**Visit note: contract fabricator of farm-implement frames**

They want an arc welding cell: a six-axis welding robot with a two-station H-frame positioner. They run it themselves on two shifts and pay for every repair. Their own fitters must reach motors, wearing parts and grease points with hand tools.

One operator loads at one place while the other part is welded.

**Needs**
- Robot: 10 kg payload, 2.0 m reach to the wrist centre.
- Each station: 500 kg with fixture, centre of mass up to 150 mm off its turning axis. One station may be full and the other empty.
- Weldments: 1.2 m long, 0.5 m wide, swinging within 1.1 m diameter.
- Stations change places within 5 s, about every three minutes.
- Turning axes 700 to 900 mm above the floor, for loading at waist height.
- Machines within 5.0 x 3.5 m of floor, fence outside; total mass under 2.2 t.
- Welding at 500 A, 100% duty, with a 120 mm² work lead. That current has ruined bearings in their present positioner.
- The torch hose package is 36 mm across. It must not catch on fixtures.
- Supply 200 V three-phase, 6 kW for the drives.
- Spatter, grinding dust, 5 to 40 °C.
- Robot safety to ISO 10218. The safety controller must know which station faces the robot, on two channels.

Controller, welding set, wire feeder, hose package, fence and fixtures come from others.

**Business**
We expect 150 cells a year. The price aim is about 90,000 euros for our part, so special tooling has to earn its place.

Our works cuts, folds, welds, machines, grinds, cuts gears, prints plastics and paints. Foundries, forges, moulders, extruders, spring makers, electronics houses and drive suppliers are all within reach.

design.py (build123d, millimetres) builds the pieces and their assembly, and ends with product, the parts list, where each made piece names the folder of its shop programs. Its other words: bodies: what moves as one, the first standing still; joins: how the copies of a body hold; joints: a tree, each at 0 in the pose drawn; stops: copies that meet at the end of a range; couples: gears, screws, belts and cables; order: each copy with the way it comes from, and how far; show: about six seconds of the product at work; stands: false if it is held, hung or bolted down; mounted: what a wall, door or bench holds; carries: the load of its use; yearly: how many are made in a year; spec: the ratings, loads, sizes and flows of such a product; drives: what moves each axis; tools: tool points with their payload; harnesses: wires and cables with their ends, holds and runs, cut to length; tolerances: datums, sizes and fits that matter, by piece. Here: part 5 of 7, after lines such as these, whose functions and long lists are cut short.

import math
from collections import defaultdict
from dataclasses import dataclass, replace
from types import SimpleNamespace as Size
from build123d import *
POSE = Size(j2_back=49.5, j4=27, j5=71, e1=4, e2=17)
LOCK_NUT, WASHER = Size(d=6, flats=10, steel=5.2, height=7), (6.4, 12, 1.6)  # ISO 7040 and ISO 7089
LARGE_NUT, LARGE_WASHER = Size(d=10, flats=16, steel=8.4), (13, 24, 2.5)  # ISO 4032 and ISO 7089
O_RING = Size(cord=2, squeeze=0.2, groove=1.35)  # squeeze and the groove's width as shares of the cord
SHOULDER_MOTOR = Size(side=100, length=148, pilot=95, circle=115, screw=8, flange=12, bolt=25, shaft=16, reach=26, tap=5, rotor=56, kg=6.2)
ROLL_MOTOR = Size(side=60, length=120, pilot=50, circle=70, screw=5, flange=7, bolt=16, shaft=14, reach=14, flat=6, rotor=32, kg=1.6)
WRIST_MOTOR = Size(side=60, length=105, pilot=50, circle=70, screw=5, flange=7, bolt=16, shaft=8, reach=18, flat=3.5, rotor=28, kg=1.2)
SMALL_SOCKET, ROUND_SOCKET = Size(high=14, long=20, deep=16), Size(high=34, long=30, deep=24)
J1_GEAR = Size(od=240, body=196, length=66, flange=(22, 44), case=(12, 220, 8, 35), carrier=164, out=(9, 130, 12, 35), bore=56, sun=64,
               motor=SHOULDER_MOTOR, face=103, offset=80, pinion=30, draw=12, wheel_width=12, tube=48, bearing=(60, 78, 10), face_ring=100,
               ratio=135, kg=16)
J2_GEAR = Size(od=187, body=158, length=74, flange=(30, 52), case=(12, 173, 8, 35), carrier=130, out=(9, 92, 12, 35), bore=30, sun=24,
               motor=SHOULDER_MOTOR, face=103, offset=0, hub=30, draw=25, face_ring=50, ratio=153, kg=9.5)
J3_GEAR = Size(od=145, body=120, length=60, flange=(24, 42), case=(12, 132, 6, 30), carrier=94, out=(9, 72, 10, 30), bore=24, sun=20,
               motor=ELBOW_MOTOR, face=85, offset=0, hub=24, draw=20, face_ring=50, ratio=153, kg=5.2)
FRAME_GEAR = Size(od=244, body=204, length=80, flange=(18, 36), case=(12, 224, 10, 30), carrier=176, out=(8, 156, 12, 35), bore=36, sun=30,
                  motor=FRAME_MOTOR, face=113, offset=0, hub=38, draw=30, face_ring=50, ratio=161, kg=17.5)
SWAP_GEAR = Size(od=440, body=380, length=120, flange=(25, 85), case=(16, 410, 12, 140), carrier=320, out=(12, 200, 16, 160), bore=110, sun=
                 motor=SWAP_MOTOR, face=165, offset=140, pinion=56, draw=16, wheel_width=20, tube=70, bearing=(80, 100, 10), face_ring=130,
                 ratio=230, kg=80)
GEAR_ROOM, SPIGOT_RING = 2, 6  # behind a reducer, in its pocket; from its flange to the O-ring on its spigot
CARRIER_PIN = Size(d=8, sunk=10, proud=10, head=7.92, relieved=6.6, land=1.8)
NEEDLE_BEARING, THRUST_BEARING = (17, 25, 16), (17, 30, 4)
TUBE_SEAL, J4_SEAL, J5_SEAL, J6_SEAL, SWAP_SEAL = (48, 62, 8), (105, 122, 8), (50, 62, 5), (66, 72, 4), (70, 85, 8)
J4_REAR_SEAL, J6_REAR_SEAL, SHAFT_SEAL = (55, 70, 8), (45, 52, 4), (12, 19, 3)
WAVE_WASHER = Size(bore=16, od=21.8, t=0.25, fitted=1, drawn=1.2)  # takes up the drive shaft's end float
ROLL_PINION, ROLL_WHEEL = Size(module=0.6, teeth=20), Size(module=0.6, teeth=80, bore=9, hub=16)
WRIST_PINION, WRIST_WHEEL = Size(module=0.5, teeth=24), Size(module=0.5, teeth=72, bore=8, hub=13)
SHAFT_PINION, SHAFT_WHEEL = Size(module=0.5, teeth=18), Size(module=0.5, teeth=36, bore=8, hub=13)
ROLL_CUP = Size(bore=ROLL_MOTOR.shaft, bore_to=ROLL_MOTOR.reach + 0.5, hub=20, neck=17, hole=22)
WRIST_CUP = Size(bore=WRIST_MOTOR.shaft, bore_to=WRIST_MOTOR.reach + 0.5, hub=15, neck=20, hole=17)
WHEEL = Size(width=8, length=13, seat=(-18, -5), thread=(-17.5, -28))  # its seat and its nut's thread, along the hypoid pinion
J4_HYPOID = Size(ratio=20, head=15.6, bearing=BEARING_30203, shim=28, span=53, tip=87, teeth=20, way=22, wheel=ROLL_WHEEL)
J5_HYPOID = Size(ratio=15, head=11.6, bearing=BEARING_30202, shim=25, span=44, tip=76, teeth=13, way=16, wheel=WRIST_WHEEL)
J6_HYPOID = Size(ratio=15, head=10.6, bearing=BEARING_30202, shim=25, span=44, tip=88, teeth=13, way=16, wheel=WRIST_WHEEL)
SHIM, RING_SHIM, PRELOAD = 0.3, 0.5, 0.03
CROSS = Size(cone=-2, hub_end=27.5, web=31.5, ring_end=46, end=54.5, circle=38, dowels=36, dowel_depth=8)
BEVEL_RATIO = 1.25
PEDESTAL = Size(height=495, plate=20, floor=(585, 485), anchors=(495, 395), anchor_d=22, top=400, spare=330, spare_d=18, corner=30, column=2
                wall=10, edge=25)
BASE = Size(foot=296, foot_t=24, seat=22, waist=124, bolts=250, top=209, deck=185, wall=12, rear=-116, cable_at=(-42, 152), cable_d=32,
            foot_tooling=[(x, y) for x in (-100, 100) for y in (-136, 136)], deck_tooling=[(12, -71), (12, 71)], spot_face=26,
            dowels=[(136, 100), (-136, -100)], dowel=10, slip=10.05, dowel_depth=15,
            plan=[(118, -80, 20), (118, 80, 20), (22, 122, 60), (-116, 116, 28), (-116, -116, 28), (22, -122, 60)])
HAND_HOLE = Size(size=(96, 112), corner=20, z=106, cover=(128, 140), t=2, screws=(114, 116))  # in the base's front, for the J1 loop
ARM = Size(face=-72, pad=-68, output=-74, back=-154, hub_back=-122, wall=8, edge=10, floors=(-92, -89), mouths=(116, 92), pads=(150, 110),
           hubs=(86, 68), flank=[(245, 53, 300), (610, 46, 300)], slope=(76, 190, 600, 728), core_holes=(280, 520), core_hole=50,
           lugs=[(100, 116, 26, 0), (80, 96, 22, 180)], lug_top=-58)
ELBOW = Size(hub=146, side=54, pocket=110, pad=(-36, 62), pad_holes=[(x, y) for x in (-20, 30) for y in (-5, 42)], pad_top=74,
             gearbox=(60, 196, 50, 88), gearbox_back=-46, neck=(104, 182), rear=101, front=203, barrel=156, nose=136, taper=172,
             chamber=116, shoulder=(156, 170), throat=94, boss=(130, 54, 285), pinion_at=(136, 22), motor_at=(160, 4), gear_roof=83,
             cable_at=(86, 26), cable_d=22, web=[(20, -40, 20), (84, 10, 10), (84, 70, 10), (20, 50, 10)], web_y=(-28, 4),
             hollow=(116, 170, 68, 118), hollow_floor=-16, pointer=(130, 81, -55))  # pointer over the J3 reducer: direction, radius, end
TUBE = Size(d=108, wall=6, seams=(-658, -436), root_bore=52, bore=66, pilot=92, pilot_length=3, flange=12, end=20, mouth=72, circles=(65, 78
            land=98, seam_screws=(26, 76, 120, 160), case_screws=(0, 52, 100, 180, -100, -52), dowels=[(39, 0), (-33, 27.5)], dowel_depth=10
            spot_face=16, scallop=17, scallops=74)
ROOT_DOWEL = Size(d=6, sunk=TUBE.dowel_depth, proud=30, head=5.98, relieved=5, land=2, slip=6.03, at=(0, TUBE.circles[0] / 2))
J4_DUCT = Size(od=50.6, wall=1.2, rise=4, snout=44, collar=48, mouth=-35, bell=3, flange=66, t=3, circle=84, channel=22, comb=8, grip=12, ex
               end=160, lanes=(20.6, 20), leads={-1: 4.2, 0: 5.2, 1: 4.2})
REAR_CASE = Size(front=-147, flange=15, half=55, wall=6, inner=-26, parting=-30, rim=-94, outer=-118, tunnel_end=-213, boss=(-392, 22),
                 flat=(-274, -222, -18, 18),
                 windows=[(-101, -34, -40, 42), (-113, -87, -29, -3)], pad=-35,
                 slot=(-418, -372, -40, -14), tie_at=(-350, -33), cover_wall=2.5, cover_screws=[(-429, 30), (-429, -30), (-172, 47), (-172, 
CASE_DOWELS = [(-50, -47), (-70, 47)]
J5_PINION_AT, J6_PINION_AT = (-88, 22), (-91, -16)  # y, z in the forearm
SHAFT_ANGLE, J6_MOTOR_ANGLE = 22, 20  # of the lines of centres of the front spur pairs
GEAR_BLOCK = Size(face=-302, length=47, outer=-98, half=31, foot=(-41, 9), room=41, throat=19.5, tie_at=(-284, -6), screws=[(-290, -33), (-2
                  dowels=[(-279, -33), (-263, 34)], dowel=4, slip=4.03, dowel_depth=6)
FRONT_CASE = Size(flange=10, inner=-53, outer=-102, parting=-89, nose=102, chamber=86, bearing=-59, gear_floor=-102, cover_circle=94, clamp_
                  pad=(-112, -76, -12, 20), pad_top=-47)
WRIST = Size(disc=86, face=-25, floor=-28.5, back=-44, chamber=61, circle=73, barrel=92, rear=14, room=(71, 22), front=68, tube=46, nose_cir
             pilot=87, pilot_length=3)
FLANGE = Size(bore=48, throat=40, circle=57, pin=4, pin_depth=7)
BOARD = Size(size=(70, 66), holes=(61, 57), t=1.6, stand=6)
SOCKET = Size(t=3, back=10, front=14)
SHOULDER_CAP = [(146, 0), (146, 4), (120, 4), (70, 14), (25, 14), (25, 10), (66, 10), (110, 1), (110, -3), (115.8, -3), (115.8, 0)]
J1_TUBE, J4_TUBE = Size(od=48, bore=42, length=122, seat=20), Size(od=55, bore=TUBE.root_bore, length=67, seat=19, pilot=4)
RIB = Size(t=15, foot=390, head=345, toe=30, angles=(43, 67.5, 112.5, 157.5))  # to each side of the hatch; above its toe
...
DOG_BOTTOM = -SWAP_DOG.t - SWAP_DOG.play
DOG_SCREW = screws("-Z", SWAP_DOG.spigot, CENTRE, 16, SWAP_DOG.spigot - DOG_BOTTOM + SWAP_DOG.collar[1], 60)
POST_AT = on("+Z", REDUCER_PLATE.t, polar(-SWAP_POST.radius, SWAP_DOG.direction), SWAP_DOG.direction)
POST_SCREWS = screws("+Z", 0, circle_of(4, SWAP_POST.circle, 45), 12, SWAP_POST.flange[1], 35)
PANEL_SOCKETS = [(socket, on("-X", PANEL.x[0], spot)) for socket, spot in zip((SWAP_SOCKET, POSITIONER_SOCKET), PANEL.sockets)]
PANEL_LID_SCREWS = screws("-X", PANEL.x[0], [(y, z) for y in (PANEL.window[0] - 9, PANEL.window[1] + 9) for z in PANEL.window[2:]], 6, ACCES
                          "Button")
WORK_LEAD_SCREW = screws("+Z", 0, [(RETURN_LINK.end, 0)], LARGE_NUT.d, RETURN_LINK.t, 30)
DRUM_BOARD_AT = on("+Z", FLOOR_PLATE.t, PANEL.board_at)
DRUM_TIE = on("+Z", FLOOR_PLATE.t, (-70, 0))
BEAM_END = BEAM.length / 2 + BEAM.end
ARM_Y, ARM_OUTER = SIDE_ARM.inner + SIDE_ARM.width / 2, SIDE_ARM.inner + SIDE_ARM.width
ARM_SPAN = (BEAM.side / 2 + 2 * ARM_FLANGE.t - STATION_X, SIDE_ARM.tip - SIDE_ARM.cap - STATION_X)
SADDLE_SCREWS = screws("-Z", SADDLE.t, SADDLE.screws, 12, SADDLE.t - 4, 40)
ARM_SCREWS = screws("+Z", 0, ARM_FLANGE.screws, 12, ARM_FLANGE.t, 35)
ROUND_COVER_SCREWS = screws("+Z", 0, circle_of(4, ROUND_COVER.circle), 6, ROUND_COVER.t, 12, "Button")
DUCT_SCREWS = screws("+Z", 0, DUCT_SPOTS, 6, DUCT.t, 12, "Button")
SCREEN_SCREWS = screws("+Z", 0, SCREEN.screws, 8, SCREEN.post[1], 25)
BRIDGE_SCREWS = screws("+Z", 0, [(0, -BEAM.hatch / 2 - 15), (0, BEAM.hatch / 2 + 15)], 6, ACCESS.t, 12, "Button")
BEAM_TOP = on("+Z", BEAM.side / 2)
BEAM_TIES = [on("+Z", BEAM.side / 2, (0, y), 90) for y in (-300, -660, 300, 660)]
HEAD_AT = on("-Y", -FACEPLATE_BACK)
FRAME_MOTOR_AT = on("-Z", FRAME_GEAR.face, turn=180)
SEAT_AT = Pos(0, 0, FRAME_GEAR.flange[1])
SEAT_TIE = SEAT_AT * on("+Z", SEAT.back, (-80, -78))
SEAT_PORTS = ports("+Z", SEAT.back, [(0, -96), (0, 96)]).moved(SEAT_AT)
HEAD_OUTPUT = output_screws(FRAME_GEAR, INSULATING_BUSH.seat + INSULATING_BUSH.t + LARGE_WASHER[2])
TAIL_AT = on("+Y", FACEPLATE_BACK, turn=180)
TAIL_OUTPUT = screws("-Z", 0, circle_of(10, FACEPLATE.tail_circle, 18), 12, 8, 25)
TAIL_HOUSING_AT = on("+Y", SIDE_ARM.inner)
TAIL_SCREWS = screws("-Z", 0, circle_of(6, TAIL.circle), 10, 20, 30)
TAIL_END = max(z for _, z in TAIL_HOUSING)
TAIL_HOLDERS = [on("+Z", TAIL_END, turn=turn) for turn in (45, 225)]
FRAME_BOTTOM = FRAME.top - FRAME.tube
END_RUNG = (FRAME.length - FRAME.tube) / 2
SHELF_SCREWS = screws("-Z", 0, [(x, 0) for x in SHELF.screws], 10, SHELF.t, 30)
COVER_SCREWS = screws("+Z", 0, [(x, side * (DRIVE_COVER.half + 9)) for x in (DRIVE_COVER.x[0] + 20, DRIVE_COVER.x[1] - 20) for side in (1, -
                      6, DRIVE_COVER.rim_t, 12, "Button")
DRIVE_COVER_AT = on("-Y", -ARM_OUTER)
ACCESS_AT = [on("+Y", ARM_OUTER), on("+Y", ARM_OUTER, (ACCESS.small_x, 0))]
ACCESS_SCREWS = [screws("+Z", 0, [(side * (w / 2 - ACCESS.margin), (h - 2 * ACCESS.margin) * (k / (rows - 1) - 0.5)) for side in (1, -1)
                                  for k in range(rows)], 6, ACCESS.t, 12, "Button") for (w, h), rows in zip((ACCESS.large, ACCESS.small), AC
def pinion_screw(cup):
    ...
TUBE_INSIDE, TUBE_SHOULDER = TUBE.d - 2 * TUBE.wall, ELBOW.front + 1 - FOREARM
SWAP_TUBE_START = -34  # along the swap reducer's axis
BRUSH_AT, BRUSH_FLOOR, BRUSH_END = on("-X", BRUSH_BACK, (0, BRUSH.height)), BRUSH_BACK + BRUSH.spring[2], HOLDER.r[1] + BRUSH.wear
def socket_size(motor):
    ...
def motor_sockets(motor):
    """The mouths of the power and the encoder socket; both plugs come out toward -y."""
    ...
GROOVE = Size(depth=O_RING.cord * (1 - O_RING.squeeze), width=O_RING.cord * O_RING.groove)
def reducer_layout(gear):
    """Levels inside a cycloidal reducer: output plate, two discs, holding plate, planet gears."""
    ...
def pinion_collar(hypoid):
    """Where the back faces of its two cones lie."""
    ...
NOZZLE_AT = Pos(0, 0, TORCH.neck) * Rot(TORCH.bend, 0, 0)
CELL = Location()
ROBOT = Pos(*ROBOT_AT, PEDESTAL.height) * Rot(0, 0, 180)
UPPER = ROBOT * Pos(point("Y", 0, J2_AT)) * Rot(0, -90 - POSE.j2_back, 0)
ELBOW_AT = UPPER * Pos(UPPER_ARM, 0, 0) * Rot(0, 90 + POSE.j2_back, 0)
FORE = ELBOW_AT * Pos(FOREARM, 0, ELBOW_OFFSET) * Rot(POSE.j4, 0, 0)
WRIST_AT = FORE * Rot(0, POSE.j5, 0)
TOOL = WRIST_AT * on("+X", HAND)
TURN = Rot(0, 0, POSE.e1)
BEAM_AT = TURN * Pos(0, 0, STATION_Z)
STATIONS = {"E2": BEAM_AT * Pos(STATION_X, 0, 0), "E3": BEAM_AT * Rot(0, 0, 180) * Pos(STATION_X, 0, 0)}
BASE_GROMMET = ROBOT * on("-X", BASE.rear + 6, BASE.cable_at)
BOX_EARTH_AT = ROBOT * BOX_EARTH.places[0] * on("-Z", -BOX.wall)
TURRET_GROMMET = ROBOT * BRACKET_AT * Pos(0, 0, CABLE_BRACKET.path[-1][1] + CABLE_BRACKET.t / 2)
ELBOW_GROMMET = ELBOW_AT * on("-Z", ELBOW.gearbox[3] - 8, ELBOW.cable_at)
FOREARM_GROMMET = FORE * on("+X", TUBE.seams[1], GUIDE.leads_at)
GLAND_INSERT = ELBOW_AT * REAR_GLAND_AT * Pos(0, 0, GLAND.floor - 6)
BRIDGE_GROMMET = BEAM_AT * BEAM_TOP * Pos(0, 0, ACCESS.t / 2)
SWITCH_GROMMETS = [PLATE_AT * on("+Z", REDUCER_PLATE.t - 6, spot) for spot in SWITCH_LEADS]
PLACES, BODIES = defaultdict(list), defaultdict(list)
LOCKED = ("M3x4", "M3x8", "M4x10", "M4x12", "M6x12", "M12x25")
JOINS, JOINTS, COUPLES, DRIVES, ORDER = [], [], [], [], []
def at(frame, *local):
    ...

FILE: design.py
def toward(frame, way):
    return [round(v, 6) for v in (frame * Pos(point(way, -1 if way[0] == "-" else 1))).position - frame.position]


def copy(name, body, *places):
    """Places copies of a piece on a body, and gives their names."""
    names = [f"{name}-{len(PLACES[name]) + k + 1}" for k in range(len(places))]
    PLACES[name] += places
    BODIES[body] += names
    return names


def put(names, frame, way, travel=150, **joins):
    """A step of the order: the copies come from that way. Keywords name what they are joined to."""
    for kind, others in joins.items():
        JOINS.extend([name, other, kind] for name in names for other in others)
    return {"put": names, "from": toward(frame, way), "travel": travel}


def last(*names):
    return [f"{name}-{len(PLACES[name])}" for name in names]


def fit(name, body, place, way="+Z", travel=150, **joins):
    return put(copy(name, body, place), place, way, travel, **joins)


def fasten(joint, frame, body, reach=30, side=None):
    """Screws come in along their axis; where that way is short, from one side first."""
    heads = [frame * p * Pos(0, 0, joint.grip) for p in joint.places]
    size = f"M{joint.d}x{joint.length}"
    lock = " with nylon patch" if (joint.head, joint.d) == ("Button", 4) else " with thread lock"  # these go through plastics, which thread lock cracks
    names = copy(f"{joint.head} screw {size}" + lock * (joint.locked or size in LOCKED), body, *heads)
    if side:
        return {"put": names, "path": [[(joint.length + 1) * v for v in toward(heads[0], "+Z")], [reach * v for v in toward(frame, side)]]}
    return put(names, heads[0], "+Z", joint.length + reach)


def aside(name, steps, frame, way, travel):
    """A sub-assembly that is built on the bench, and then put in."""
    return [{"group": name, "steps": [{"put": steps[0]["put"]}, *steps[1:]]}, put(["@" + name], frame, way, travel)]


def hinge(name, parent, body, place, way="+Z", limits=None):
    JOINTS.append({"name": name, "type": "hinge", "on": parent, "moves": body, "at": at(place), "axis": toward(place, way),
                   **({"range": limits} if limits else {})})


def fit_bearing(name, place, inner_body, outer_body, shaft, housing, way="+Z", travel=150):
    rings = copy(name + " inner ring", inner_body, place) + copy(name + " outer ring", outer_body, place)
    JOINS.extend([ring, seat_copy, "press"] for ring, seat_copy in zip(rings, (shaft, housing)) if seat_copy)
    return put(rings, place, way, travel)


def fit_motor(axis, name, motor, place, body, rotor_place=None):
    parts = [c for part in ("stator", "brake", "encoder") for c in copy(f"{name} motor {part}", body, place)]
    parts += copy(f"{name} motor rotor", f"{axis} rotor", rotor_place or place)
    hinge(f"{axis} rotor", body, f"{axis} rotor", place)
    DRIVES.append({"joint": axis, "by": [parts[0], parts[-1]], "brake": True, **RATINGS[axis]})
    return [put(parts, place, "-Z", 70), fasten(motor_screws(motor), place, body)]


def fit_reducer(axis, name, gear, place, carrier, motor_place, case_body, carrier_body, way, sense=1):
    r, unit = reducer_layout(gear), f"{name} reducer "
    parts = copy(unit + "case", case_body, place) + copy(unit + "carrier", carrier_body, carrier)
    parts += copy(unit + "main bearing", carrier_body, carrier * Pos(0, 0, r.plate - 0.16 * gear.length), carrier * Pos(0, 0, r.discs + 0.5))
    parts += copy(unit + "disc", carrier_body, carrier * Pos(0, 0, r.plate), carrier * Pos(0, 0, (r.plate + r.discs) / 2))
    parts += copy(unit + "crank", carrier_body, *[carrier * Rot(0, 0, a) * Pos(r.circle / 2, 0, 0) for a in (0, 120, 240)])
    crank, pinion = parts[-1:], copy(unit + "input gear", f"{axis} rotor", motor_place)
    if gear.offset:
        centre, first = copy(unit + "centre gear", f"{axis} centre gear", place), (2 * gear.offset - gear.pinion) / gear.pinion
        hinge(f"{axis} centre gear", case_body, f"{axis} centre gear", place * Pos(0, 0, gear.length))
        COUPLES.append({"follows": f"{axis} centre gear", "drive": axis, "ratio": sense * gear.ratio / first, "between": centre + crank,
                        "unit": True})
        COUPLES.append({"follows": f"{axis} rotor", "drive": f"{axis} centre gear", "ratio": first, "between": pinion + centre, "unit": True})
        parts += centre
    else:
        COUPLES.append({"follows": f"{axis} rotor", "drive": axis, "ratio": sense * gear.ratio, "between": pinion + crank, "unit": True})
    rings = [fit_o_ring(gear.body - 2 * O_RING.cord, case_body, place * Pos(0, 0, gear.flange[1] + SPIGOT_RING), "+Z"),
             fit_o_ring(gear.face_ring, carrier_body, carrier * Pos(0, 0, GROOVE.depth / 2), "-Z")]
    return aside(f"{axis} reducer", [{"put": parts}, *rings], place, way, gear.face + 20)


def fit_reducer_motor(axis, reducer, gear, place, body):
    """The reducer's input gear is keyed and screwed onto the motor's shaft, and goes in with the motor."""
    motor_step, screw_step = fit_motor(axis, MOTORS[axis], gear.motor, place, body)
    steps = [motor_step, put(last(f"{reducer} reducer input gear"), place, "+Z", 60), fasten(input_screw(gear), place, f"{axis} rotor")]
    return [*aside(f"{axis} motor", steps, place, "-Z", 70), screw_step]


def fit_o_ring(inside, body, place, way, cord=O_RING.cord):
    return fit(f"O ring {inside}x{cord}", body, place, way, 100)


def fit_plugs(frame, body, *joints, nipple=False, plug="Grease plug"):
    """Closes grease ports; the first may take a nipple."""
    places = [frame * p for joint in joints for p in joint.places]
    return [fit("Grease nipple", body, p, travel=30) if nipple and not k else fit(plug, body, p * Pos(0, 0, -0.5), travel=30)
            for k, p in enumerate(places)]


def fit_tie(place, body, name="Tie mount"):
    return [fit(name, body, place, travel=100), fasten(TIE_SCREW, place, body)]


def fit_board(place):
    return [put(copy("Board pillar", "floor", *BOARD_STUDS.moved(place).places), place, "+Z", 90),
            fit("Encoder board", "floor", place * Pos(0, 0, BOARD.stand), travel=90), fasten(BOARD_SCREWS, place, "floor")]


def fit_sockets(frame, sockets):
    return [step for socket, place in sockets
            for step in (fit(f"{socket.name} socket", "floor", frame * place, travel=40), fasten(socket_screws(socket), frame * place, "floor"),
                         fit(f"{socket.name} plug", "floor", frame * place, travel=40))]


def fit_carrier_pins(body, piece, *outputs):
    places = [place * Pos(*carrier_pin(gear), -CARRIER_PIN.sunk) for gear, place in outputs]
    return put(copy("Diamond pin", body, *places), places[0], "+Z", 50, press=last(piece))


def fit_dowels(size, body, places, piece, kind="Dowel"):
    """Each place lies at the pressed end, with z along the pin."""
    return put(copy(f"{kind} {size}", body, *places), places[0], "+Z", 50, press=last(piece))


def fit_shim(inside, outside, body, place, way="+Z"):
    return fit(f"Shim {inside}x{outside}", body, place, way)


def fit_stop(name, frame, body, joint, buffers):
    steps = [fit(name, body, frame), *[fit("Stop buffer", body, frame * place, travel=20, press=last(name)) for place in buffers]]
    return [*aside(f"{name} with buffers", steps, frame, "-Y", 100), fasten(joint, frame, body)]

def fit_brushes(places, body, holder_screws):
    steps = []
    for place in places:
        bore_axis = place * on("-X", BRUSH_FLOOR, (0, BRUSH.height))
        loading = [fit("Brush holder", body, place), fit("Brush spring", body, bore_axis, travel=70),
                   fit("Return brush", body, place * BRUSH_AT, travel=90),
                   fit("Brush braid", body, place, travel=50), *[fasten(joint, place, body) for joint in BRAID_SCREWS]]
        steps += [*aside(f"brush {len(PLACES['Brush holder'])}", loading, place, "+Z", 260), fasten(holder_screws, place, body)]
    return steps


def build_swap_base():
    hinge("E1", "floor", "H", on("+Z", SWAP_Z), limits=[-180 - POSE.e1, 180 - POSE.e1])
    ribs = copy("Rib", "floor", *[Rot(0, 0, side * angle) for side in (1, -1) for angle in RIB.angles])
    steps = [{"put": copy("Floor plate", "floor", CELL)}, fit("Drum", "floor", CELL, weld=["Floor plate-1"]),
             put(ribs, CELL, "+Z", 420, weld=["Floor plate-1", "Drum-1"]), fit("Top ring", "floor", PLATE_AT, weld=["Drum-1", *ribs]),
             fit("Connector panel", "floor", CELL, "-X", weld=["Drum-1"]),
             *fit_board(DRUM_BOARD_AT), *fit_tie(DRUM_TIE, "floor"), fasten(DRUM_EARTH, CELL, "floor"), *fit_sockets(CELL, PANEL_SOCKETS),
             fit("Work lead grommet", "floor", on("-X", PANEL.x[0] + 6, PANEL.work_lead), travel=30, press=["Connector panel-1"])]
    motor_place, turning, table, link = SWAP_AT * SWAP_MOTOR_AT, TURN * SWAP_AT, TURN * on("+Z", SWAP_Z), SWAP_AT * LINK_AT
    holders = [SWAP_AT * place for place in SWAP_HOLDERS]
    drive = [fit("Reducer plate", "floor", PLATE_AT),
             *fit_reducer("E1", "Swap", SWAP_GEAR, SWAP_AT, turning, motor_place, "floor", "H", "+Z", -1),
             *aside("swap motor flange", [fit("Swap motor flange", "floor", SWAP_AT),
                                          fit("Swap tube seal", "floor", SWAP_AT * on("-Z", SWAP_SEAL_Z + SWAP_SEAL[2]), press=["Swap motor flange-1"]),
                                          fit_bearing("Swap centre bearing", SWAP_AT * Pos(0, 0, SWAP_BEARING_Z), "E1 centre gear", "floor",
                                                      "Swap reducer centre gear-1", "Swap motor flange-1", "-Z")], SWAP_AT, "+Z", 150),
             fasten(SWAP_CASE_SCREWS, SWAP_AT, "floor"), *fit_plugs(SWAP_AT, "floor", SWAP_PORTS, nipple=True),
             *fit_reducer_motor("E1", "Swap", SWAP_GEAR, motor_place, "floor"),
             *aside("turntable", [fit("Turntable flange", "H", table), *fit_plugs(table, "H", SWAP_VENT_PORT, plug="Outlet plug"),
                                  fit("Swap cable tube", "H", turning * Pos(0, 0, SWAP_TUBE_START), press=["Turntable flange-1"]),
                                  fit_dowels("12x60", "H", [table * FLAG_AT * Pos(0, 0, -FLAG_SUNK)], "Turntable flange")], CELL, "+Z", 300),
             *[step for place in SWAP_SWITCHES
               for step in (fit("Station switch", "floor", PLATE_AT * place), fasten(SWITCH_SCREWS, PLATE_AT * place, "floor"))],
             put(copy("Switch grommet", "floor", *SWITCH_GROMMETS), CELL, "+Z", press=["Reducer plate-1"]),
             fit("Stop post", "floor", PLATE_AT * POST_AT), fasten(POST_SCREWS, PLATE_AT * POST_AT, "floor"),
             fit("Post buffer", "floor", PLATE_AT * POST_AT, press=["Stop post-1"]),
             *[step for place in SWAP_PADS
               for step in (fit("Holder insulator", "floor", SWAP_AT * place, travel=260), fasten(HOLDER_PAD_SCREWS, SWAP_AT * place, "floor"))],
             fit("Return ring", "H", turning * Pos(0, 0, SWAP_GEAR.face + HOLDER_PAD.t + RETURN_RING.gap), press=["Swap cable tube-1"]),
             *fit_brushes(holders, "floor", PADDED_HOLDER_SCREWS),
             *aside("return link", [fit("Return link", "floor", link), fasten(WORK_LEAD_SCREW, link, "floor"),
                                    fit("Terminal nut", "floor", link * WORK_LEAD_SCREW.places[0] * on("-Z", 0))], link, "+Z", 200),
             *[fasten(TERMINAL_SCREW, place, "floor") for place in holders]]
    return steps + aside("swap drive", drive, CELL, "+Z", 450) + [fasten(PLATE_SCREWS, PLATE_AT, "floor")]


def arm_root(station, side):
    return station * on("+X", ARM_SPAN[0] - ARM_FLANGE.t, (side * ARM_Y, 0))


BEAM_ENDS = [BEAM_AT * Rot(0, 0, turn) * on("-Y", -BEAM_END) for turn in (0, 180)]


def build_beam():
    saddle = TURN * on("+Z", SADDLE.z)
    steps = [fit("Beam", "H", BEAM_AT), fit("Beam sole", "H", saddle, "-Z", weld=["Beam-1"])]
    steps += [fit("Beam end plate", "H", place, weld=["Beam-1"]) for place in BEAM_ENDS]
    steps += [fit("Beam pad", "H", arm_root(station, side), weld=["Beam-1"]) for station in STATIONS.values() for side in (-1, 1)]
    pivot = saddle * DOG_AT
    steps += [fit("Saddle", "H", saddle, "-Z"), fasten(SADDLE_SCREWS, saddle, "H"), fit("Swap dog", "dog", pivot, "-Z"),
              fit("Dog pivot", "H", pivot, "-Z"), fasten(DOG_SCREW, pivot, "H")]
    hinge("E1 dog", "H", "dog", pivot * Pos(0, 0, DOG_BOTTOM / 2), limits=[-SWAP_DOG.swing, SWAP_DOG.swing])
    return aside("beam", steps, CELL, "+Z", 200) + [fasten(SWAP_OUTPUT, TURN * SWAP_AT, "H")]


def build_station(axis, number):
    station, body = STATIONS[axis], f"frame {number}"
    tilt = POSE.e2 * (axis == "E2")
    frame, head = station * Rot(0, tilt, 0), station * HEAD_AT
    hinge(axis, "H", body, station, "+Y", [-360 - tilt, 360 - tilt])
    shelves = {side: frame * Rot(0, 0, 90 - 90 * side) * Pos(0, END_RUNG, FRAME_BOTTOM + FRAME.skim) for side in (-1, 1)}

    def weldment(name, side):
        return [fit(name, "H", station), fit("Arm flange", "H", arm_root(station, side), "-Z", weld=last(name)),
                fit("Arm cap", "H", station * on("+X", ARM_SPAN[1], (side * ARM_Y, 0)), weld=last(name))]

    def faceplate(name, place, side):
        welded = [fit(name, body, place), fit("Frame shelf", body, shelves[side], "-Y", weld=last(name))]
        return aside(f"{name.lower()} {number}", welded, place, "-Z", 60)

    def shelf_pin(side):
        return fit_dowels("10x30", body, [shelves[side] * Pos(0, 0, -SHELF.t)], "Frame shelf")

    def mount(name, steps, side):
        root, pad = arm_root(station, side), f"Beam pad-{2 * number - (side < 0)}"
        pins = copy("Dowel 10x30", "H", *[root * Pos(*spot, -ARM_FLANGE.t) for spot in ARM_FLANGE.dowels])
        return [put(pins, root, "+Z", 50, press=[pad]), *aside(f"{name} {number}", steps, root, "+Z", 100), fasten(ARM_SCREWS, root, "H")]

    output = frame * HEAD_AT
    bushes = HEAD_OUTPUT.moved(output).places
    head_arm = [*weldment("Head arm", -1), fit("Reducer seat", "H", head * SEAT_AT, "-Z", weld=last("Head arm")),
                *fit_reducer(axis, "Frame", FRAME_GEAR, head, output, head * FRAME_MOTOR_AT, "H", body, "-Z"),
                fasten(case_screws(FRAME_GEAR), head, "H"),
                *fit_reducer_motor(axis, "Frame", FRAME_GEAR, head * FRAME_MOTOR_AT, "H"),
                *fit_tie(head * SEAT_TIE, "H"), *fit_plugs(head, "H", SEAT_PORTS),
                fit("Head insulator", body, output, "-Z"), *faceplate("Head faceplate", output, -1), put(copy("Insulating bush", body, *bushes), output, "-Z"),
                put(copy("Large washer", body, *[place * Pos(0, 0, HEAD_OUTPUT.grip - LARGE_WASHER[2]) for place in bushes]), output, "-Z"),
                fasten(HEAD_OUTPUT, output, body), put(copy("Insulating cap", body, *bushes), output, "-Z", press=last("Head faceplate")),
                shelf_pin(-1)]
    capped = ("Insulating cap", f"Cap screw M{HEAD_OUTPUT.d}x{HEAD_OUTPUT.length}")
    JOINS.extend([*[f"{name}-{len(PLACES[name]) - k}" for name in capped], "press"] for k in range(len(bushes)))
    housing, shaft = station * TAIL_HOUSING_AT, frame * TAIL_AT
    tail_arm = [*weldment("Tail arm", 1), fit("Tail housing", "H", housing, "-Z"), fasten(TAIL_SCREWS, housing, "H"),
                fit("Tail sleeve", "H", housing, "-Z", press=last("Tail housing")),
                *aside(f"tail shaft {number}", [fit("Tail shaft", body, shaft),
                                                fit_bearing("Tail bearing", shaft * Pos(0, 0, TAIL.bearing), body, "H",
                                                            *last("Tail shaft"), None)], shaft, "-Z", 150),
                fit("Return ring", body, housing * Pos(0, 0, TAIL_END + RETURN_RING.gap), travel=200, press=last("Tail shaft")),
                *fit_brushes([housing * p for p in TAIL_HOLDERS], "H", HOLDER_SCREWS), *faceplate("Tail faceplate", shaft, 1),
                fasten(TAIL_OUTPUT, shaft, body), shelf_pin(1)]
    middle = frame * Pos(0, 0, FRAME.top - FRAME.tube / 2)
    rails = [middle * Pos(side * (FRAME.width - FRAME.tube) / 2, 0, 0) * Rot(0, 0, 90) for side in (-1, 1)]
    rail_names = copy("Frame rail", body, *rails)
    rungs = [c for name, y in (("End rung", END_RUNG), ("Frame rung", FRAME.rung))
             for c in copy(name, body, middle * Pos(0, -y, 0), middle * Pos(0, y, 0))]
    ladder = [{"put": rail_names[:1]}, put(rungs, frame, "+X", weld=rail_names), put(rail_names[1:], frame, "+X")]
    ladder += [fit("Rail cap", body, rail * on(way, sign * FRAME.length / 2), weld=[name]) for rail, name in zip(rails, rail_names)
               for way, sign in (("+X", 1), ("-X", -1))]
    return [*mount("head arm", head_arm, -1), *mount("tail arm", tail_arm, 1), *aside(f"ladder {number}", ladder, frame, "+Z", 400),
            *[fasten(SHELF_SCREWS, place, body) for place in shelves.values()]]


def build_shoulder():
    # J1 and J2 have the robot's whole range; in this cell the controller's zones must keep the arm off the positioner.
    hinge("J1", "floor", "turret", ROBOT * J1_AT, limits=[-170, 170])
    hinge("J2", "turret", "upper arm", ROBOT * J2_GEAR_AT, limits=[POSE.j2_back - 100, POSE.j2_back + 160])
    stand = ROBOT * Pos(0, 0, -PEDESTAL.height)
    pedestal = [fit("Pedestal floor plate", "floor", stand),
                fit("Pedestal column", "floor", stand * Pos(0, 0, PEDESTAL.plate), weld=["Pedestal floor plate-1"]),
                fit("Pedestal top plate", "floor", ROBOT, weld=["Pedestal column-1"]),
                fit_dowels("10x30", "floor", [ROBOT * Pos(*spot, -BASE.dowel_depth) for spot in BASE.dowels], "Pedestal top plate")]
    turret = [fit("Turret", "turret", ROBOT), fit("Tube seal", "turret", ROBOT * on("-Z", J1_SEAL_Z + TUBE_SEAL[2]), press=["Turret-1"]),
              fit_bearing("J1 centre bearing", ROBOT * on("+Z", J1_BEARING_Z), "J1 centre gear", "turret", "J1 reducer centre gear-1", "Turret-1",
                          "-Z"),
              *fit_reducer("J1", "J1", J1_GEAR, ROBOT * J1_AT, ROBOT * J1_AT, ROBOT * J1_MOTOR_AT, "turret", "floor", "-Z", -1),
              fasten(case_screws(J1_GEAR), ROBOT * J1_AT, "turret")]
    base = [fit("Base", "floor", ROBOT), fit("J1 cable tube", "floor", ROBOT * on("+Z", BASE.deck), press=["Base-1"]),
            fit_carrier_pins("floor", "Base", (J1_GEAR, ROBOT * J1_AT)),
            *aside("turret", turret, ROBOT, "+Z", 150),
            put(copy("Large washer", "floor", *[ROBOT * place for place in J1_WASHERS_AT]), ROBOT, "-Z", 200), fasten(J1_OUTPUT, ROBOT * J1_AT, "floor")]
    box = [fit("Connector box", "floor", ROBOT), *fit_board(ROBOT * BOX_BOARD_AT), fasten(BOX_EARTH, ROBOT, "floor"),
           fit("Lock nut", "floor", BOX_EARTH_AT * Pos(0, 0, LUG), travel=20)]
    bracket = [fit("Cable bracket", "turret", ROBOT * BRACKET_AT), fit("Cable shroud", "turret", ROBOT * BRACKET_AT, "-Z", weld=["Cable bracket-1"])]
    arm = [fit("Upper arm", "upper arm", UPPER),
           fit_carrier_pins("upper arm", "Upper arm", (J2_GEAR, UPPER * ARM_OUTPUTS[0]), (J3_GEAR, UPPER * ARM_OUTPUTS[1]))]
    return [*aside("pedestal", pedestal, CELL, "+Z", 100), *aside("base", base, CELL, "+Z", 100), fasten(FOOT_SCREWS, ROBOT, "floor"),
            *aside("connector box", box, ROBOT, "-X", 60), fasten(BOX_SCREWS, ROBOT, "floor"), *fit_sockets(ROBOT, BOX_SOCKETS),
            *fit_stop("J1 stop", ROBOT, "floor", J1_STOP_SCREWS, J1_BUFFERS), fit("J1 dog", "turret", ROBOT, "+Y"), fasten(J1_DOG_SCREWS, ROBOT, "turret"),
            *fit_plugs(ROBOT, "turret", J1_PORTS, nipple=True), *fit_plugs(ROBOT, "turret", J2_PORTS, nipple=True),
            *fit_plugs(ROBOT, "floor", J1_DRAIN_PORT, plug="Outlet plug"),
            *aside("cable bracket", bracket, ROBOT, "+Z", 150), fasten(BRACKET_SCREWS, ROBOT * BRACKET_AT, "turret"),
            fit("Conduit clip", "turret", ROBOT * CLIP_AT), fasten(CLIP_SCREWS, ROBOT * CLIP_AT, "turret"),
            *fit_reducer_motor("J1", "J1", J1_GEAR, ROBOT * J1_MOTOR_AT, "turret"),
            *fit_reducer("J2", "J2", J2_GEAR, ROBOT * J2_GEAR_AT, UPPER * ARM_OUTPUTS[0], ROBOT * J2_MOTOR_AT, "turret", "upper arm", "-Z", -1),
            fasten(case_screws(J2_GEAR), ROBOT * J2_GEAR_AT, "turret"),
            *fit_reducer_motor("J2", "J2", J2_GEAR, ROBOT * J2_MOTOR_AT, "turret"),
            *fit_stop("J2 stop", ROBOT, "turret", J2_STOP_SCREWS, J2_BUFFERS), *aside("upper arm", arm, UPPER, "-Y", 150),
            fit("J2 washer ring", "upper arm", UPPER * ARM_OUTPUTS[0], "-Z"), fasten(J2_OUTPUT, UPPER * ARM_OUTPUTS[0], "upper arm"),
            fit("J2 hub guard", "upper arm", UPPER * GUARDS_AT[0]),
            *[step for place in ARM_TIES for step in fit_tie(UPPER * place, "upper arm", "Cable cradle")], fasten(ARM_EARTH, UPPER, "upper arm")]


def fit_hypoid_pinion(axis, hypoid, place, body, housing, bearing):
    """The pinion goes in with its two bearings; the front shim sets the mesh, the rear one the preload."""
    shaft, name, (rear, front) = f"{axis} pinion", f"{axis} hypoid pinion-1", pinion_collar(hypoid)
    hinge(shaft, body, shaft, place)
    steps = [fit(f"{axis} hypoid pinion", shaft, place),
             *[fit_bearing(bearing, place * on(way, z), shaft, body, name, housing) for way, z in (("+Z", front), ("-Z", rear))]]
    shims = [fit_shim(hypoid.shim, hypoid.bearing[1], body, place * Pos(0, 0, z), "-Z") for z in (hypoid.span, -PRELOAD)]
    return [shims[0], *aside(shaft, steps, place, "-Z", 170), shims[1]]


def fit_wheel(name, axis, place):
    """The nut draws the wheel against the pinion's shoulder."""
    back = place * on("-Z", WHEEL.seat[0])
    return [fit(name, f"{axis} pinion", place * Pos(0, 0, WHEEL.seat[0]), "-Z"), fit("Washer", f"{axis} pinion", back),
            fit("Lock nut", f"{axis} pinion", back * Pos(0, 0, WASHER[2]))]


def fit_geared_motor(axis, name, motor, cup, place, body, pinion_place):
    """A small motor goes in with its pinion on."""
    motor_step, screw_step = fit_motor(axis, name, motor, place, body, pinion_place)
    steps = [motor_step, fit(f"{name} pinion", f"{axis} rotor", pinion_place, travel=40, glue=last(f"{name} motor rotor")),
             fasten(pinion_screw(cup), pinion_place, f"{axis} rotor")]
    return [*aside(f"{axis} motor", steps, place, "-Z", 60), screw_step]


def spur_pair(follows, drive, pinion, wheel, between):
    COUPLES.append({"follows": follows, "drive": drive, "ratio": -wheel.teeth / pinion.teeth, "between": between})


def build_elbow():
    e = ELBOW_AT
    hinge("J3", "upper arm", "elbow", e * J3_GEAR_AT, limits=[-180 - POSE.j2_back, 75 - POSE.j2_back])  # against the upper arm; against the horizon it is 460
    hinge("J4", "elbow", "forearm", e * J4_BEARING_AT, limits=[-200 - POSE.j4, 200 - POSE.j4])
    mesh = math.degrees(math.atan2(ELBOW.motor_at[1] - ELBOW.pinion_at[1], ELBOW.motor_at[0] - ELBOW.pinion_at[0]))
    pinion = e * J4_PINION_PLACE * Rot(0, 0, mesh)
    plate = [fit("Roll motor plate", "elbow", e),
             *fit_geared_motor("J4", "Roll", ROLL_MOTOR, ROLL_CUP, e * J4_MOTOR_AT, "elbow",
                               e * J4_MOTOR_AT * Rot(0, 0, mesh + 180 / ROLL_PINION.teeth))]
    ring = [fit("J4 hypoid ring", "forearm", FORE * J4_RING_AT),
            fit("J4 cable tube", "forearm", FORE * J4_RING_AT * on("-Z", J4_TUBE.pilot), press=["J4 hypoid ring-1"]),
            fit("J4 ring shim", "forearm", FORE * J4_RING_AT)]
    tube = [fit("Forearm tube", "forearm", FORE * on("+X", 0)),
            fit("Seal sleeve", "forearm", FORE * on("+X", TUBE_SHOULDER), "-Z", press=["Forearm tube-1"]),
            fit_dowels("5x20", "forearm", [FORE * on("+X", TUBE.seams[0] - TUBE.dowel_depth, TUBE.dowels[0])], "Forearm tube"),
            fit_dowels("6x40", "forearm", [FORE * on("-X", TUBE_START + ROOT_DOWEL.sunk, ROOT_DOWEL.at, 90)], "Forearm tube", "Diamond pin"),
            fit("Seam liner", "forearm", FORE * on("+X", 0), glue=["Forearm tube-1"])]
    steps = [fit("Elbow housing", "elbow", e), *fit_plugs(e, "elbow", J4_INLET, J4_OUTLET, *J3_PORTS, nipple=True),
             put(copy("J4 bearing outer ring", "elbow", e * J4_BEARING_AT) + copy("J4 bearing inner ring", "forearm", FORE * J4_RING_AT), e, "+X"),
             fasten(J4_OUTER_SCREWS, e * J4_BEARING_AT, "elbow"),
             fit("J4 seal", "elbow", e * on("-X", ELBOW.front, J4_SPOT), "-Z", press=["Elbow housing-1"]),
             *aside("forearm tube", tube, e, "+X", 150), *aside("J4 ring", ring, e, "-X", 150), fasten(J4_INNER_SCREWS, FORE * J4_RING_AT, "forearm"),
             *aside("seal plate", [fit("Seal plate", "elbow", e * SEAL_PLATE_AT, press=["Elbow housing-1"]),
                                   fit("J4 rear seal", "elbow", e * SEAL_PLATE_AT * Pos(0, 0, 3), press=["Seal plate-1"])], e, "-X", 60),
             *[step for place in SEAL_PLATE_TIES for step in fit_tie(e * SEAL_PLATE_AT * place, "elbow")],
             *fit_hypoid_pinion("J4", J4_HYPOID, pinion, "elbow", "Elbow housing-1", "Bearing 30203"),
             fit("Roll retainer", "elbow", e, "-Z"), fasten(ROLL_RETAINER_SCREWS, e, "elbow"),
             *fit_wheel("Roll wheel", "J4", pinion),
             fit_dowels("5x20", "elbow", [e * on("-Z", ELBOW.gearbox[2] + 10, spot) for spot in ROLL_PLATE_DOWELS], "Elbow housing"),
             *aside("roll drive", plate, e, "-Z", 60), fasten(ROLL_PLATE_SCREWS, e, "elbow"),
             *fit_reducer("J3", "J3", J3_GEAR, e * J3_GEAR_AT, UPPER * ARM_OUTPUTS[1], e * J3_MOTOR_AT, "elbow", "upper arm", "-Z"),
             fasten(case_screws(J3_GEAR), e * J3_GEAR_AT, "elbow"), *fit_stop("J3 stop", e, "elbow", J3_STOP_SCREWS, J3_BUFFERS),
             *fit_reducer_motor("J3", "J3", J3_GEAR, e * J3_MOTOR_AT, "elbow")]
    COUPLES.append({"follows": "J4 pinion", "drive": "J4", "ratio": J4_HYPOID.ratio, "between": ["J4 hypoid pinion-1", "J4 hypoid ring-1"],
                    "unit": True})
    spur_pair("J4 rotor", "J4 pinion", ROLL_PINION, ROLL_WHEEL, ["Roll pinion-1", "Roll wheel-1"])
    return [*aside("elbow", steps, e, "+Y", 150), fit("J3 washer ring", "upper arm", UPPER * ARM_OUTPUTS[1], "-Z"),
            fasten(J3_OUTPUT, UPPER * ARM_OUTPUTS[1], "upper arm"), fit("J3 hub guard", "upper arm", UPPER * GUARDS_AT[1])]

def build_forearm():
    f, shaft = FORE, FORE * on("+X", 0, SHAFT_AT, SHAFT_ANGLE + 180 / SHAFT_PINION.teeth)
    hinge("J5 shaft", "forearm", "J5 shaft", shaft * Pos(0, 0, SHAFT_BEARINGS[1]))
    half_tooth = 180 / WRIST_PINION.teeth
    block = [fit("Gear block", "forearm", f),
             *fit_geared_motor("J5", "Wrist", WRIST_MOTOR, WRIST_CUP, f * J5_MOTOR_AT, "forearm", f * J5_MOTOR_AT * Rot(0, 0, half_tooth))]
    drive_shaft = [fit("Drive shaft", "J5 shaft", shaft),
                   fit_bearing("Bearing 6900", shaft * Pos(0, 0, SHAFT_BEARINGS[0]), "J5 shaft", "forearm", "Drive shaft-1", None, "-Z"),
                   fit("Wave washer", "forearm", shaft * Pos(0, 0, SHAFT_BEARINGS[0] - WAVE_WASHER.fitted), "-Z"),  # the wheel makes it captive
                   fit("Shaft wheel", "J5 shaft", f * on("+X", SHAFT_BEARINGS[0] - WHEEL.length, SHAFT_AT, -90), "-Z", press=["Drive shaft-1"])]
    plate = [fit("Wrist motor plate", "forearm", f), fit("Shaft seal", "forearm", shaft * Pos(0, 0, REAR_CASE.front), "-Z", press=["Wrist motor plate-1"]),
             fit_bearing("Bearing 6900", shaft * Pos(0, 0, SHAFT_BEARINGS[1]), "J5 shaft", "forearm", None, "Wrist motor plate-1"),
             *fit_geared_motor("J6", "Wrist", WRIST_MOTOR, WRIST_CUP, f * J6_MOTOR_AT, "forearm",
                               f * J6_MOTOR_AT * Rot(0, 0, J6_MOTOR_ANGLE + half_tooth))]
    return [fit("Forearm extension", "forearm", f * on("+X", 0)), fasten(EXTENSION_SCREWS, f, "forearm"),
            fit_dowels("5x20", "forearm", [f * on("+X", TUBE.seams[1] - TUBE.dowel_depth, TUBE.dowels[1])], "Forearm extension"),
            fit("Rear case", "forearm", f, "+X"), fasten(REAR_CASE_SCREWS, f, "forearm"), *fit_tie(f * FOREARM_TIE, "forearm"),
            fit_dowels("4x12", "forearm", [f * on("-Y", REAR_CASE.pad + GEAR_BLOCK.dowel_depth, spot) for spot in GEAR_BLOCK.dowels], "Rear case"),
            *aside("J5 drive", block, f, "-Y", 120), fasten(BLOCK_SCREWS, f, "forearm"), *fit_tie(f * BLOCK_TIE, "forearm"),
            *aside("drive shaft", drive_shaft, f, "+X", 160),
            fit_dowels("5x28", "forearm", [f * on("+X", REAR_CASE.front - 9, spot) for spot in CASE_DOWELS], "Rear case"),
            *aside("J6 drive", plate, f, "+X", 140),
            # The wrist motors' leads are laid in the duct on the bench, and drawn forward through the open forearm as it goes in.
            fit("J4 duct", "elbow", ELBOW_AT * SEAL_PLATE_AT, "-Z", 200), fasten(J4_DUCT_SCREWS, ELBOW_AT * SEAL_PLATE_AT, "elbow"),
            fit("Lead grommet", "forearm", FOREARM_GROMMET, travel=280, press=["Rear case-1"]),
            fit("Torch cable guide", "forearm", f * on("+X", 0), travel=700, glue=["Rear case-1"])]


def build_wrist():
    f, w, hub, nose = FORE, WRIST_AT, WRIST_AT * HUB_AT, WRIST_AT * NOSE_AT
    hinge("J5", "forearm", "wrist", f * Pos(0, FRONT_CASE.bearing, 0), "+Y", [-140 - POSE.j5, 140 - POSE.j5])
    hinge("J6", "wrist", "flange", nose, limits=[-270, 270])
    hinge("J6 cross shaft", "wrist", "J6 cross shaft", hub)
    shaft = "J6 cross shaft"
    bevel = [fit("Bevel pinion", shaft, hub), fit_shim(17, 24, shaft, hub * Pos(0, 0, CROSS.cone - SHIM)),
             fit_bearing("Bearing 30203", hub * Pos(0, 0, CROSS.cone), shaft, "wrist", "Bevel pinion-1", "Wrist hub-1")]
    cross = [fit("Wrist hub", "wrist", hub), fit("Needle bearing", "wrist", hub * Pos(0, 0, CROSS.hub_end - NEEDLE_BEARING[2]), press=["Wrist hub-1"]),
             fit_dowels("5x12", "wrist", [hub * Pos(*spot, CROSS.hub_end - CROSS.dowel_depth) for spot in J5_RING_DOWELS], "Wrist hub"),
             *aside("bevel pinion", bevel, hub, "-Z", 100)]
    spindle = [fit("Wrist nose", "wrist", nose), fit_bearing("J6 bearing", nose, "flange", "wrist", "Tool flange-1", "Wrist nose-1", "-Z"),
               fit("J6 seal", "wrist", nose * on("-Z", 23 + J6_SEAL[2]), "-Z", press=["Wrist nose-1"]), fit("Tool flange", "flange", TOOL),
               fit("Bevel ring", "flange", w * on("+X", 0), "-Z", press=["Tool flange-1"])]
    hand = [fit("Wrist housing", "wrist", w), fit("J6 rear seal", "wrist", w * on("+X", WRIST.room[1] - J6_REAR_SEAL[2]), press=["Wrist housing-1"]),
            fit_dowels("5x16", "wrist", [hub * Pos(*spot, -CROSS.dowel_depth) for spot in HUB_DOWELS], "Wrist housing"),
            *aside("cross shaft", cross, hub, "+Z", 60), fasten(HUB_SCREWS, hub, "wrist"),
            *aside("spindle", spindle, nose, "+Z", 90), fasten(NOSE_SCREWS, nose, "wrist")]
    pinions = {"J5": f * on("+X", FRONT_CASE.gear_floor, J5_PINION_AT, SHAFT_ANGLE),
               "J6": f * on("+X", FRONT_CASE.gear_floor, J6_PINION_AT, J6_MOTOR_ANGLE)}
    thrust = hub * Pos(0, 0, CROSS.web)
    case = [fit("Front case", "forearm", f), fit("J5 seal", "forearm", f * on("-Y", FRONT_CASE.inner), press=["Front case-1"]),
            *fit_plugs(f, "forearm", *WRIST_PORTS),
            fit_bearing("J5 bearing", f * on("-Y", FRONT_CASE.bearing), "wrist", "forearm", "Wrist hub-1", "Front case-1"),
            fit("Bearing clamp ring", "forearm", f, "-Y"), fasten(J5_CLAMP_SCREWS, f, "forearm"), *aside("hand", hand, f, "+Y", 80),
            fit_shim(45, 55, "wrist", hub * Pos(0, 0, J5_BEARING_END)), fit("Ring gear shim", "wrist", hub),
            fit("J5 hypoid ring", "wrist", hub), fasten(J5_RING_SCREWS, hub, "wrist"),
            put(copy("Thrust bearing cage", "wrist", thrust) + copy("Thrust bearing washer", shaft, thrust), hub, "+Z"),
            fit_shim(17, 24, shaft, hub * Pos(0, 0, J6_RING_BACK - SHIM)), fit("J6 hypoid ring", shaft, hub, press=["Bevel pinion-1"]),
            fit("Shaft nut", shaft, hub * Pos(0, 0, CROSS.ring_end)),
            *[step for axis, hypoid in (("J5", J5_HYPOID), ("J6", J6_HYPOID))
              for step in fit_hypoid_pinion(axis, hypoid, pinions[axis], "forearm", "Front case-1", "Bearing 30202")],
            fit("Wrist retainer", "forearm", f, "-X"), fasten(WRIST_RETAINER_SCREWS, f, "forearm"),
            *[step for axis, place in pinions.items() for step in fit_wheel("Wrist wheel", axis, place)],
            fit("Gear cover", "forearm", f, "-Y"), fasten(GEAR_COVER_SCREWS, f, "forearm")]
    # J6 is driven through the J5 axis, so its motor also turns with J5; the couples give only its own share
    COUPLES.extend([{"follows": "J5 pinion", "drive": "J5", "ratio": J5_HYPOID.ratio, "between": ["J5 hypoid pinion-1", "J5 hypoid ring-1"],
                     "unit": True},
                    {"follows": "J6 cross shaft", "drive": "J6", "ratio": -BEVEL_RATIO, "between": ["Bevel pinion-1", "Bevel ring-1"], "unit": True},
                    {"follows": "J6 pinion", "drive": "J6 cross shaft", "ratio": J6_HYPOID.ratio,
                     "between": ["J6 hypoid pinion-1", "J6 hypoid ring-1"], "unit": True}])
    spur_pair("J5 shaft", "J5 pinion", SHAFT_PINION, WRIST_WHEEL, ["Drive shaft-1", "Wrist wheel-1"])
    spur_pair("J5 rotor", "J5 shaft", WRIST_PINION, SHAFT_WHEEL, ["Wrist pinion-1", "Shaft wheel-1"])
    spur_pair("J6 rotor", "J6 pinion", WRIST_PINION, WRIST_WHEEL, ["Wrist pinion-2", "Wrist wheel-2"])
    bent = TOOL * NOZZLE_AT
    torch = [c for name, place in (("mount", TOOL), ("nut", TOOL), ("neck", TOOL), ("insulator", bent), ("nozzle", bent), ("tip", bent))
             for c in copy("Torch " + name, "flange", place)]
    rows = {side: replace(FRONT_CASE_SCREWS, places=[p for p in FRONT_CASE_SCREWS.places if p.position.Z * sign > 0])
            for side, sign in (("+Z", 1), ("-Z", -1))}
    return [*aside("wrist unit", case, f, "+X", 80), *[fasten(row, f, "forearm", 150, side) for side, row in rows.items()],
            fit("Dowel 4x12", "flange", TOOL * Pos(*FLANGE_PIN, -FLANGE.pin_depth), press=["Tool flange-1"]), fit("Torch adapter", "flange", TOOL),
            fasten(ADAPTER_SCREWS, TOOL, "flange"),
            put(torch, TOOL, "+Z"), fasten(MOUNT_SCREWS, TOOL, "flange", 120)]


def fit_cable_ways():
    top = BEAM_AT * BEAM_TOP
    return [fit("Cable bridge", "H", top), fasten(BRIDGE_SCREWS, top, "H"), *[step for place in BEAM_TIES for step in fit_tie(BEAM_AT * place, "H")],
            fit("Bridge grommet", "H", BRIDGE_GROMMET, travel=30, snap=["Cable bridge-1"])]


def close_positioner():
    top = BEAM_AT * BEAM_TOP
    duct = [fit("Duct", "H", top), *[fit("Duct end", "H", end * Pos(0, BEAM.side / 2, -DUCT.inset), weld=["Duct-1"]) for end in BEAM_ENDS]]
    steps = [*aside("duct", duct, top, "+Z", 200), fasten(DUCT_SCREWS, top, "H"), fit("Panel lid", "floor", CELL, "-X"),
             fasten(PANEL_LID_SCREWS, CELL, "floor"),
             fit("Drum hatch", "floor", CELL, "+X"), *[fasten(replace(HATCH_SCREWS, places=[p]), CELL, "floor") for p in HATCH_SCREWS.places]]
    for end in BEAM_ENDS:
        steps += [fit("Round cover", "H", end), fasten(ROUND_COVER_SCREWS, end, "H")]
    for axis, station in STATIONS.items():
        place = station * DRIVE_COVER_AT
        cover = [fit("Drive cover rim", "H", place), fit("Drive cover", "H", place, weld=last("Drive cover rim")),
                 *[fit("Drive cover cheek", "H", place * Pos(0, y, 0), way, weld=last("Drive cover", "Drive cover rim"))
                   for y, way in ((-DRIVE_COVER.half, "-Y"), (DRIVE_COVER.half - DRIVE_COVER.t, "+Y"))]]
        steps += [*aside(f"{axis} cover", cover, place, "+Z", 150), fasten(COVER_SCREWS, place, "H")]
        for name, joint, where in zip(("Large access plate", "Small access plate"), ACCESS_SCREWS, ACCESS_AT):
            steps += [fit(name, "H", station * where), fasten(joint, station * where, "H")]
    return steps


def fit_arc_screen():
    top = BEAM_AT * BEAM_TOP
    screen = [fit("Arc screen", "H", top), *[fit("Screen post", "H", end, weld=["Arc screen-1"]) for end in BEAM_ENDS]]
    return [*aside("arc screen", screen, top, "+Z", 300), *[fasten(SCREEN_SCREWS, end, "H") for end in BEAM_ENDS]]


def fit_conduits():
    # Conduits, glands, clip and grommets are divisible, and close round the harness once it is laid; the rear cover is slotted for it.
    # The caps hang on the harness while it is laid, and are screwed down after; the base's loop and grommet go in through the hand hole.
    names = ("Shoulder cap", "Elbow cap")
    steps = [fit(name, "upper arm", UPPER * cap) for name, cap in zip(names, CAPS_AT)]
    steps += [fasten(joint, UPPER * cap, "upper arm") for cap, joint in zip(CAPS_AT, CAP_SCREWS)]
    way_out = [(60, 0, 0), (0, -BASE.cable_at[0], HAND_HOLE.z - BASE.cable_at[1]), (220, 0, 0)]
    JOINS.append(["Base grommet-1", "Base-1", "press"])
    steps += [{"put": copy("Base grommet", "floor", BASE_GROMMET), "path": [at(Rot(*ROBOT.orientation), *move) for move in way_out]},
              fit("Bracket grommet", "turret", TURRET_GROMMET, travel=30, snap=["Cable bracket-1"]),
              fit("Elbow grommet", "elbow", ELBOW_GROMMET, "-Z", 50, press=["Elbow housing-1"])]
    for name, cap, body in zip(names, CAPS_AT, ("turret", "elbow")):
        place = UPPER * cap * Pos(0, 0, SHOULDER_CAP[4][1])
        steps.append(put(copy("Swivel gland", "upper arm", place) + copy("Swivel ring", body, place), place, "+Z", 30))
        JOINS.append([*last("Swivel gland", name), "snap"])
    return steps + [fit("Rear cover", "elbow", ELBOW_AT, "-X"), fasten(REAR_COVER_SCREWS, ELBOW_AT, "elbow"),
                    fit("Conduit gland", "elbow", ELBOW_AT * REAR_GLAND_AT, travel=30, snap=["Rear cover-1"]),
                    fit("Guide plug", "elbow", ELBOW_AT * on("-X", ELBOW.rear + J4_DUCT.mouth, HOSE_SPOT), travel=30, press=["J4 duct-1"]),
                    fit("Gland insert", "elbow", GLAND_INSERT, travel=30, press=["Conduit gland-1"]),
                    fit("Shoulder conduit", "turret", ROBOT, "-Y", snap=["Conduit clip-1", "Swivel ring-1"]),
                    fit("Elbow conduit", "elbow", ELBOW_AT, "-Y", snap=["Conduit gland-1", "Swivel ring-2"])]


def close_robot():
    return [fit("Connector box lid", "floor", ROBOT, "-Y"), fasten(BOX_LID_SCREWS, ROBOT, "floor"),
            fit("Hand hole cover", "floor", ROBOT * HAND_HOLE_AT), fasten(HAND_HOLE_SCREWS, ROBOT * HAND_HOLE_AT, "floor"),
            put(copy("Closing plug", "upper arm", *[UPPER * on("-Y", ARM.back, (x, 0)) for x in ARM.core_holes]), UPPER, "-Y", 30,
                press=["Upper arm-1"]),
            fit("Shoulder cover", "turret", ROBOT, "+Y", 200), fasten(SHOULDER_EAR_SCREWS, ROBOT, "turret"),
            fasten(SHOULDER_FOOT_SCREW, ROBOT, "turret"),
            fit("Elbow cover", "elbow", ELBOW_AT, "+Y"), fasten(ELBOW_COVER_SCREWS, ELBOW_AT, "elbow"),
            fit("Forearm cover", "forearm", FORE, "-Y"), fasten(FOREARM_COVER_SCREWS, FORE, "forearm")]


MOTORS = {"J1": "Shoulder", "J2": "Shoulder", "J3": "Elbow", "E1": "Swap", "E2": "Frame", "E3": "Frame"}
# N m at the joint: motor torque times ratio times efficiency (cycloidal 0.85, wrist 0.73), and no more than the reducer bears.
RATINGS = {"J1": dict(rated=700, peak=1900, speed=195), "J2": dict(rated=800, peak=2000, speed=175), "J3": dict(rated=400, peak=1000, speed=180),
           "J4": dict(rated=75, peak=200, speed=400), "J5": dict(rated=42, peak=110, speed=400),
           "J6": {"rated": 26, "peak": 70, "speed": 600, "with": "J5"},
           "E1": dict(rated=3100, peak=7000, speed=50), "E2": dict(rated=1050, peak=2600, speed=50), "E3": dict(rated=1050, peak=2600, speed=50)}

ORDER += build_swap_base() + build_beam() + build_station("E2", 1) + build_station("E3", 2) + fit_cable_ways() + close_positioner()
ORDER += build_shoulder() + build_elbow() + build_forearm() + build_wrist() + fit_conduits() + close_robot() + fit_arc_screen()


# ================================================================ wiring
# The amplifiers and the two-channel stop circuit are in the controller's cabinet; a stop drops the 200 V and the brake rail.
# 200 V three-phase from one amplifier a motor, through the power sockets: J1 and J2 10.5 A, J3 6 A, J4 2.6 A, J5 and J6 1.6 A, E1 16 A, E2 and E3 10 A.
# 24 V, 6.1 A from the brake supply, one output a brake, on the last two wires of each motor lead; the brakes close by spring.
# 24 V from the safety unit to the two station switches, whose two outputs each go back to it through the positioner's signal socket.
# 5 V, 0.5 A from the servo card, through the signal sockets and the encoder boards, to each encoder; a twisted pair brings the position back.
# Each encoder cable's screen runs on a pin of its own to the board, and through the board's pillars to the frame.
# 3.6 V from the cell on each encoder board keeps the encoders counting when the 5 V is off.
# Earth: the base's connector box, the upper arm and the drum have a screw each; turret, elbow, forearm and H have their motors' earth wires.
# The feeder, the work lead and the torch's hose package, with gas, wire and the collision switch's lead, come with the welding set.
# The hose package goes through the duct and the guide in the forearm, the work lead through its grommet to the return link.
MOTOR_LEADS = {"J1": ("AWG16", 10.5), "J2": ("AWG16", 10.5), "J3": ("AWG18", 6), "J4": ("AWG22", 2.6), "J5": ("AWG22", 1.6), "J6": ("AWG22", 1.6),
               "E1": ("AWG12", 16), "E2": ("AWG16", 10), "E3": ("AWG16", 10)}
ENCODER_CORES = (("+5V", "red", 0.08), ("GND", "black", 0.08), ("SD{}A", "blue", 0.02), ("SD{}B", "white", 0.02), ("VBACK", "orange", 0.001),
                 ("SHIELD", "grey", 0))
SWITCH_PINS = [(9, 10, 11, 12), (13, 14, 17, 18)]


def socket_end(frame, socket, place):
    back = frame * place * Pos(0, 0, -SOCKET.back)
    contacts = [spot for ring in socket.rings for spot in circle_of(*ring)]
    return {"on": f"{socket.name} socket-1", "by": "ferrule" if "power" in socket.name else "solder", "at": at(back), "out": toward(back, "-Z"),
            "pins": {str(k + 1): at(back, *spot, 0) for k, spot in enumerate(contacts)}}


def motor_ends(axis, name, number, motor, place):
    small = ("Mini-Fit 2x3" if motor.side > ROLL_MOTOR.side else "Micro-Fit 2x3", "JST GH 6")
    plugs = ("M23 6", "M12 8") if socket_size(motor) is ROUND_SOCKET else small
    ends = {f"{axis} {part}": {"on": f"{name} motor {part}-{number}", "by": plug, "at": at(place, *mouth), "out": toward(place, "-Y"),
                               "row": toward(place, "+Z"),
                               "keyed": "axis label and length of the lead"}
            for part, plug, mouth in zip(("stator", "encoder"), plugs, motor_sockets(motor))}
    if motor is SHOULDER_MOTOR:
        ends[f"{axis} stator"]["amps"] = 13  # high-current contacts
    return ends


def port_ends(axes, board):
    return {f"{axis} port": {"board": board, "ref": f"J{k + 1}", "keyed": "axis label"} for k, axis in enumerate(axes)}


def pins(end, first=1, count=6):
    return [f"{end}.{first + k}" for k in range(count)]


def supply_pins(k, earths, brakes):
    """A power socket has the phases in its outer ring, then the earths, and the 24 V of the brakes in its middle."""
    return pins("power", 1 + 3 * k, 3) + pins("power", earths + k, 1) + pins("power", brakes + 2 * k, 2)


def motor_wires(axis, starts, ends):
    size, amps = MOTOR_LEADS[axis]
    brake = ("AWG22", 0.9) if amps > 8 else ("AWG24", 0.4)
    cores = [("U", "red", size, amps), ("V", "white", size, amps), ("W", "black", size, amps), ("PE", "green-yellow", size, 0),
             ("BK+", "brown", *brake), ("BK-", "blue", *brake)]
    return [[f"{axis}_{net}", start, end, f"{gauge} PTFE 600 V {colour}", load] for (net, colour, gauge, load), start, end in zip(cores, starts, ends)]


def encoder_cable(axis, start, end, first=(1, 1)):
    """Its last core is the screen's drain wire."""
    return {"kind": "6x0.08 twisted screened robot cable", "d": 3.6, "from": start, "to": end,
            "cores": [[net.format(axis[1]), str(first[0] + k), str(first[1] + k), colour, amps] for k, (net, colour, amps) in enumerate(ENCODER_CORES)]}
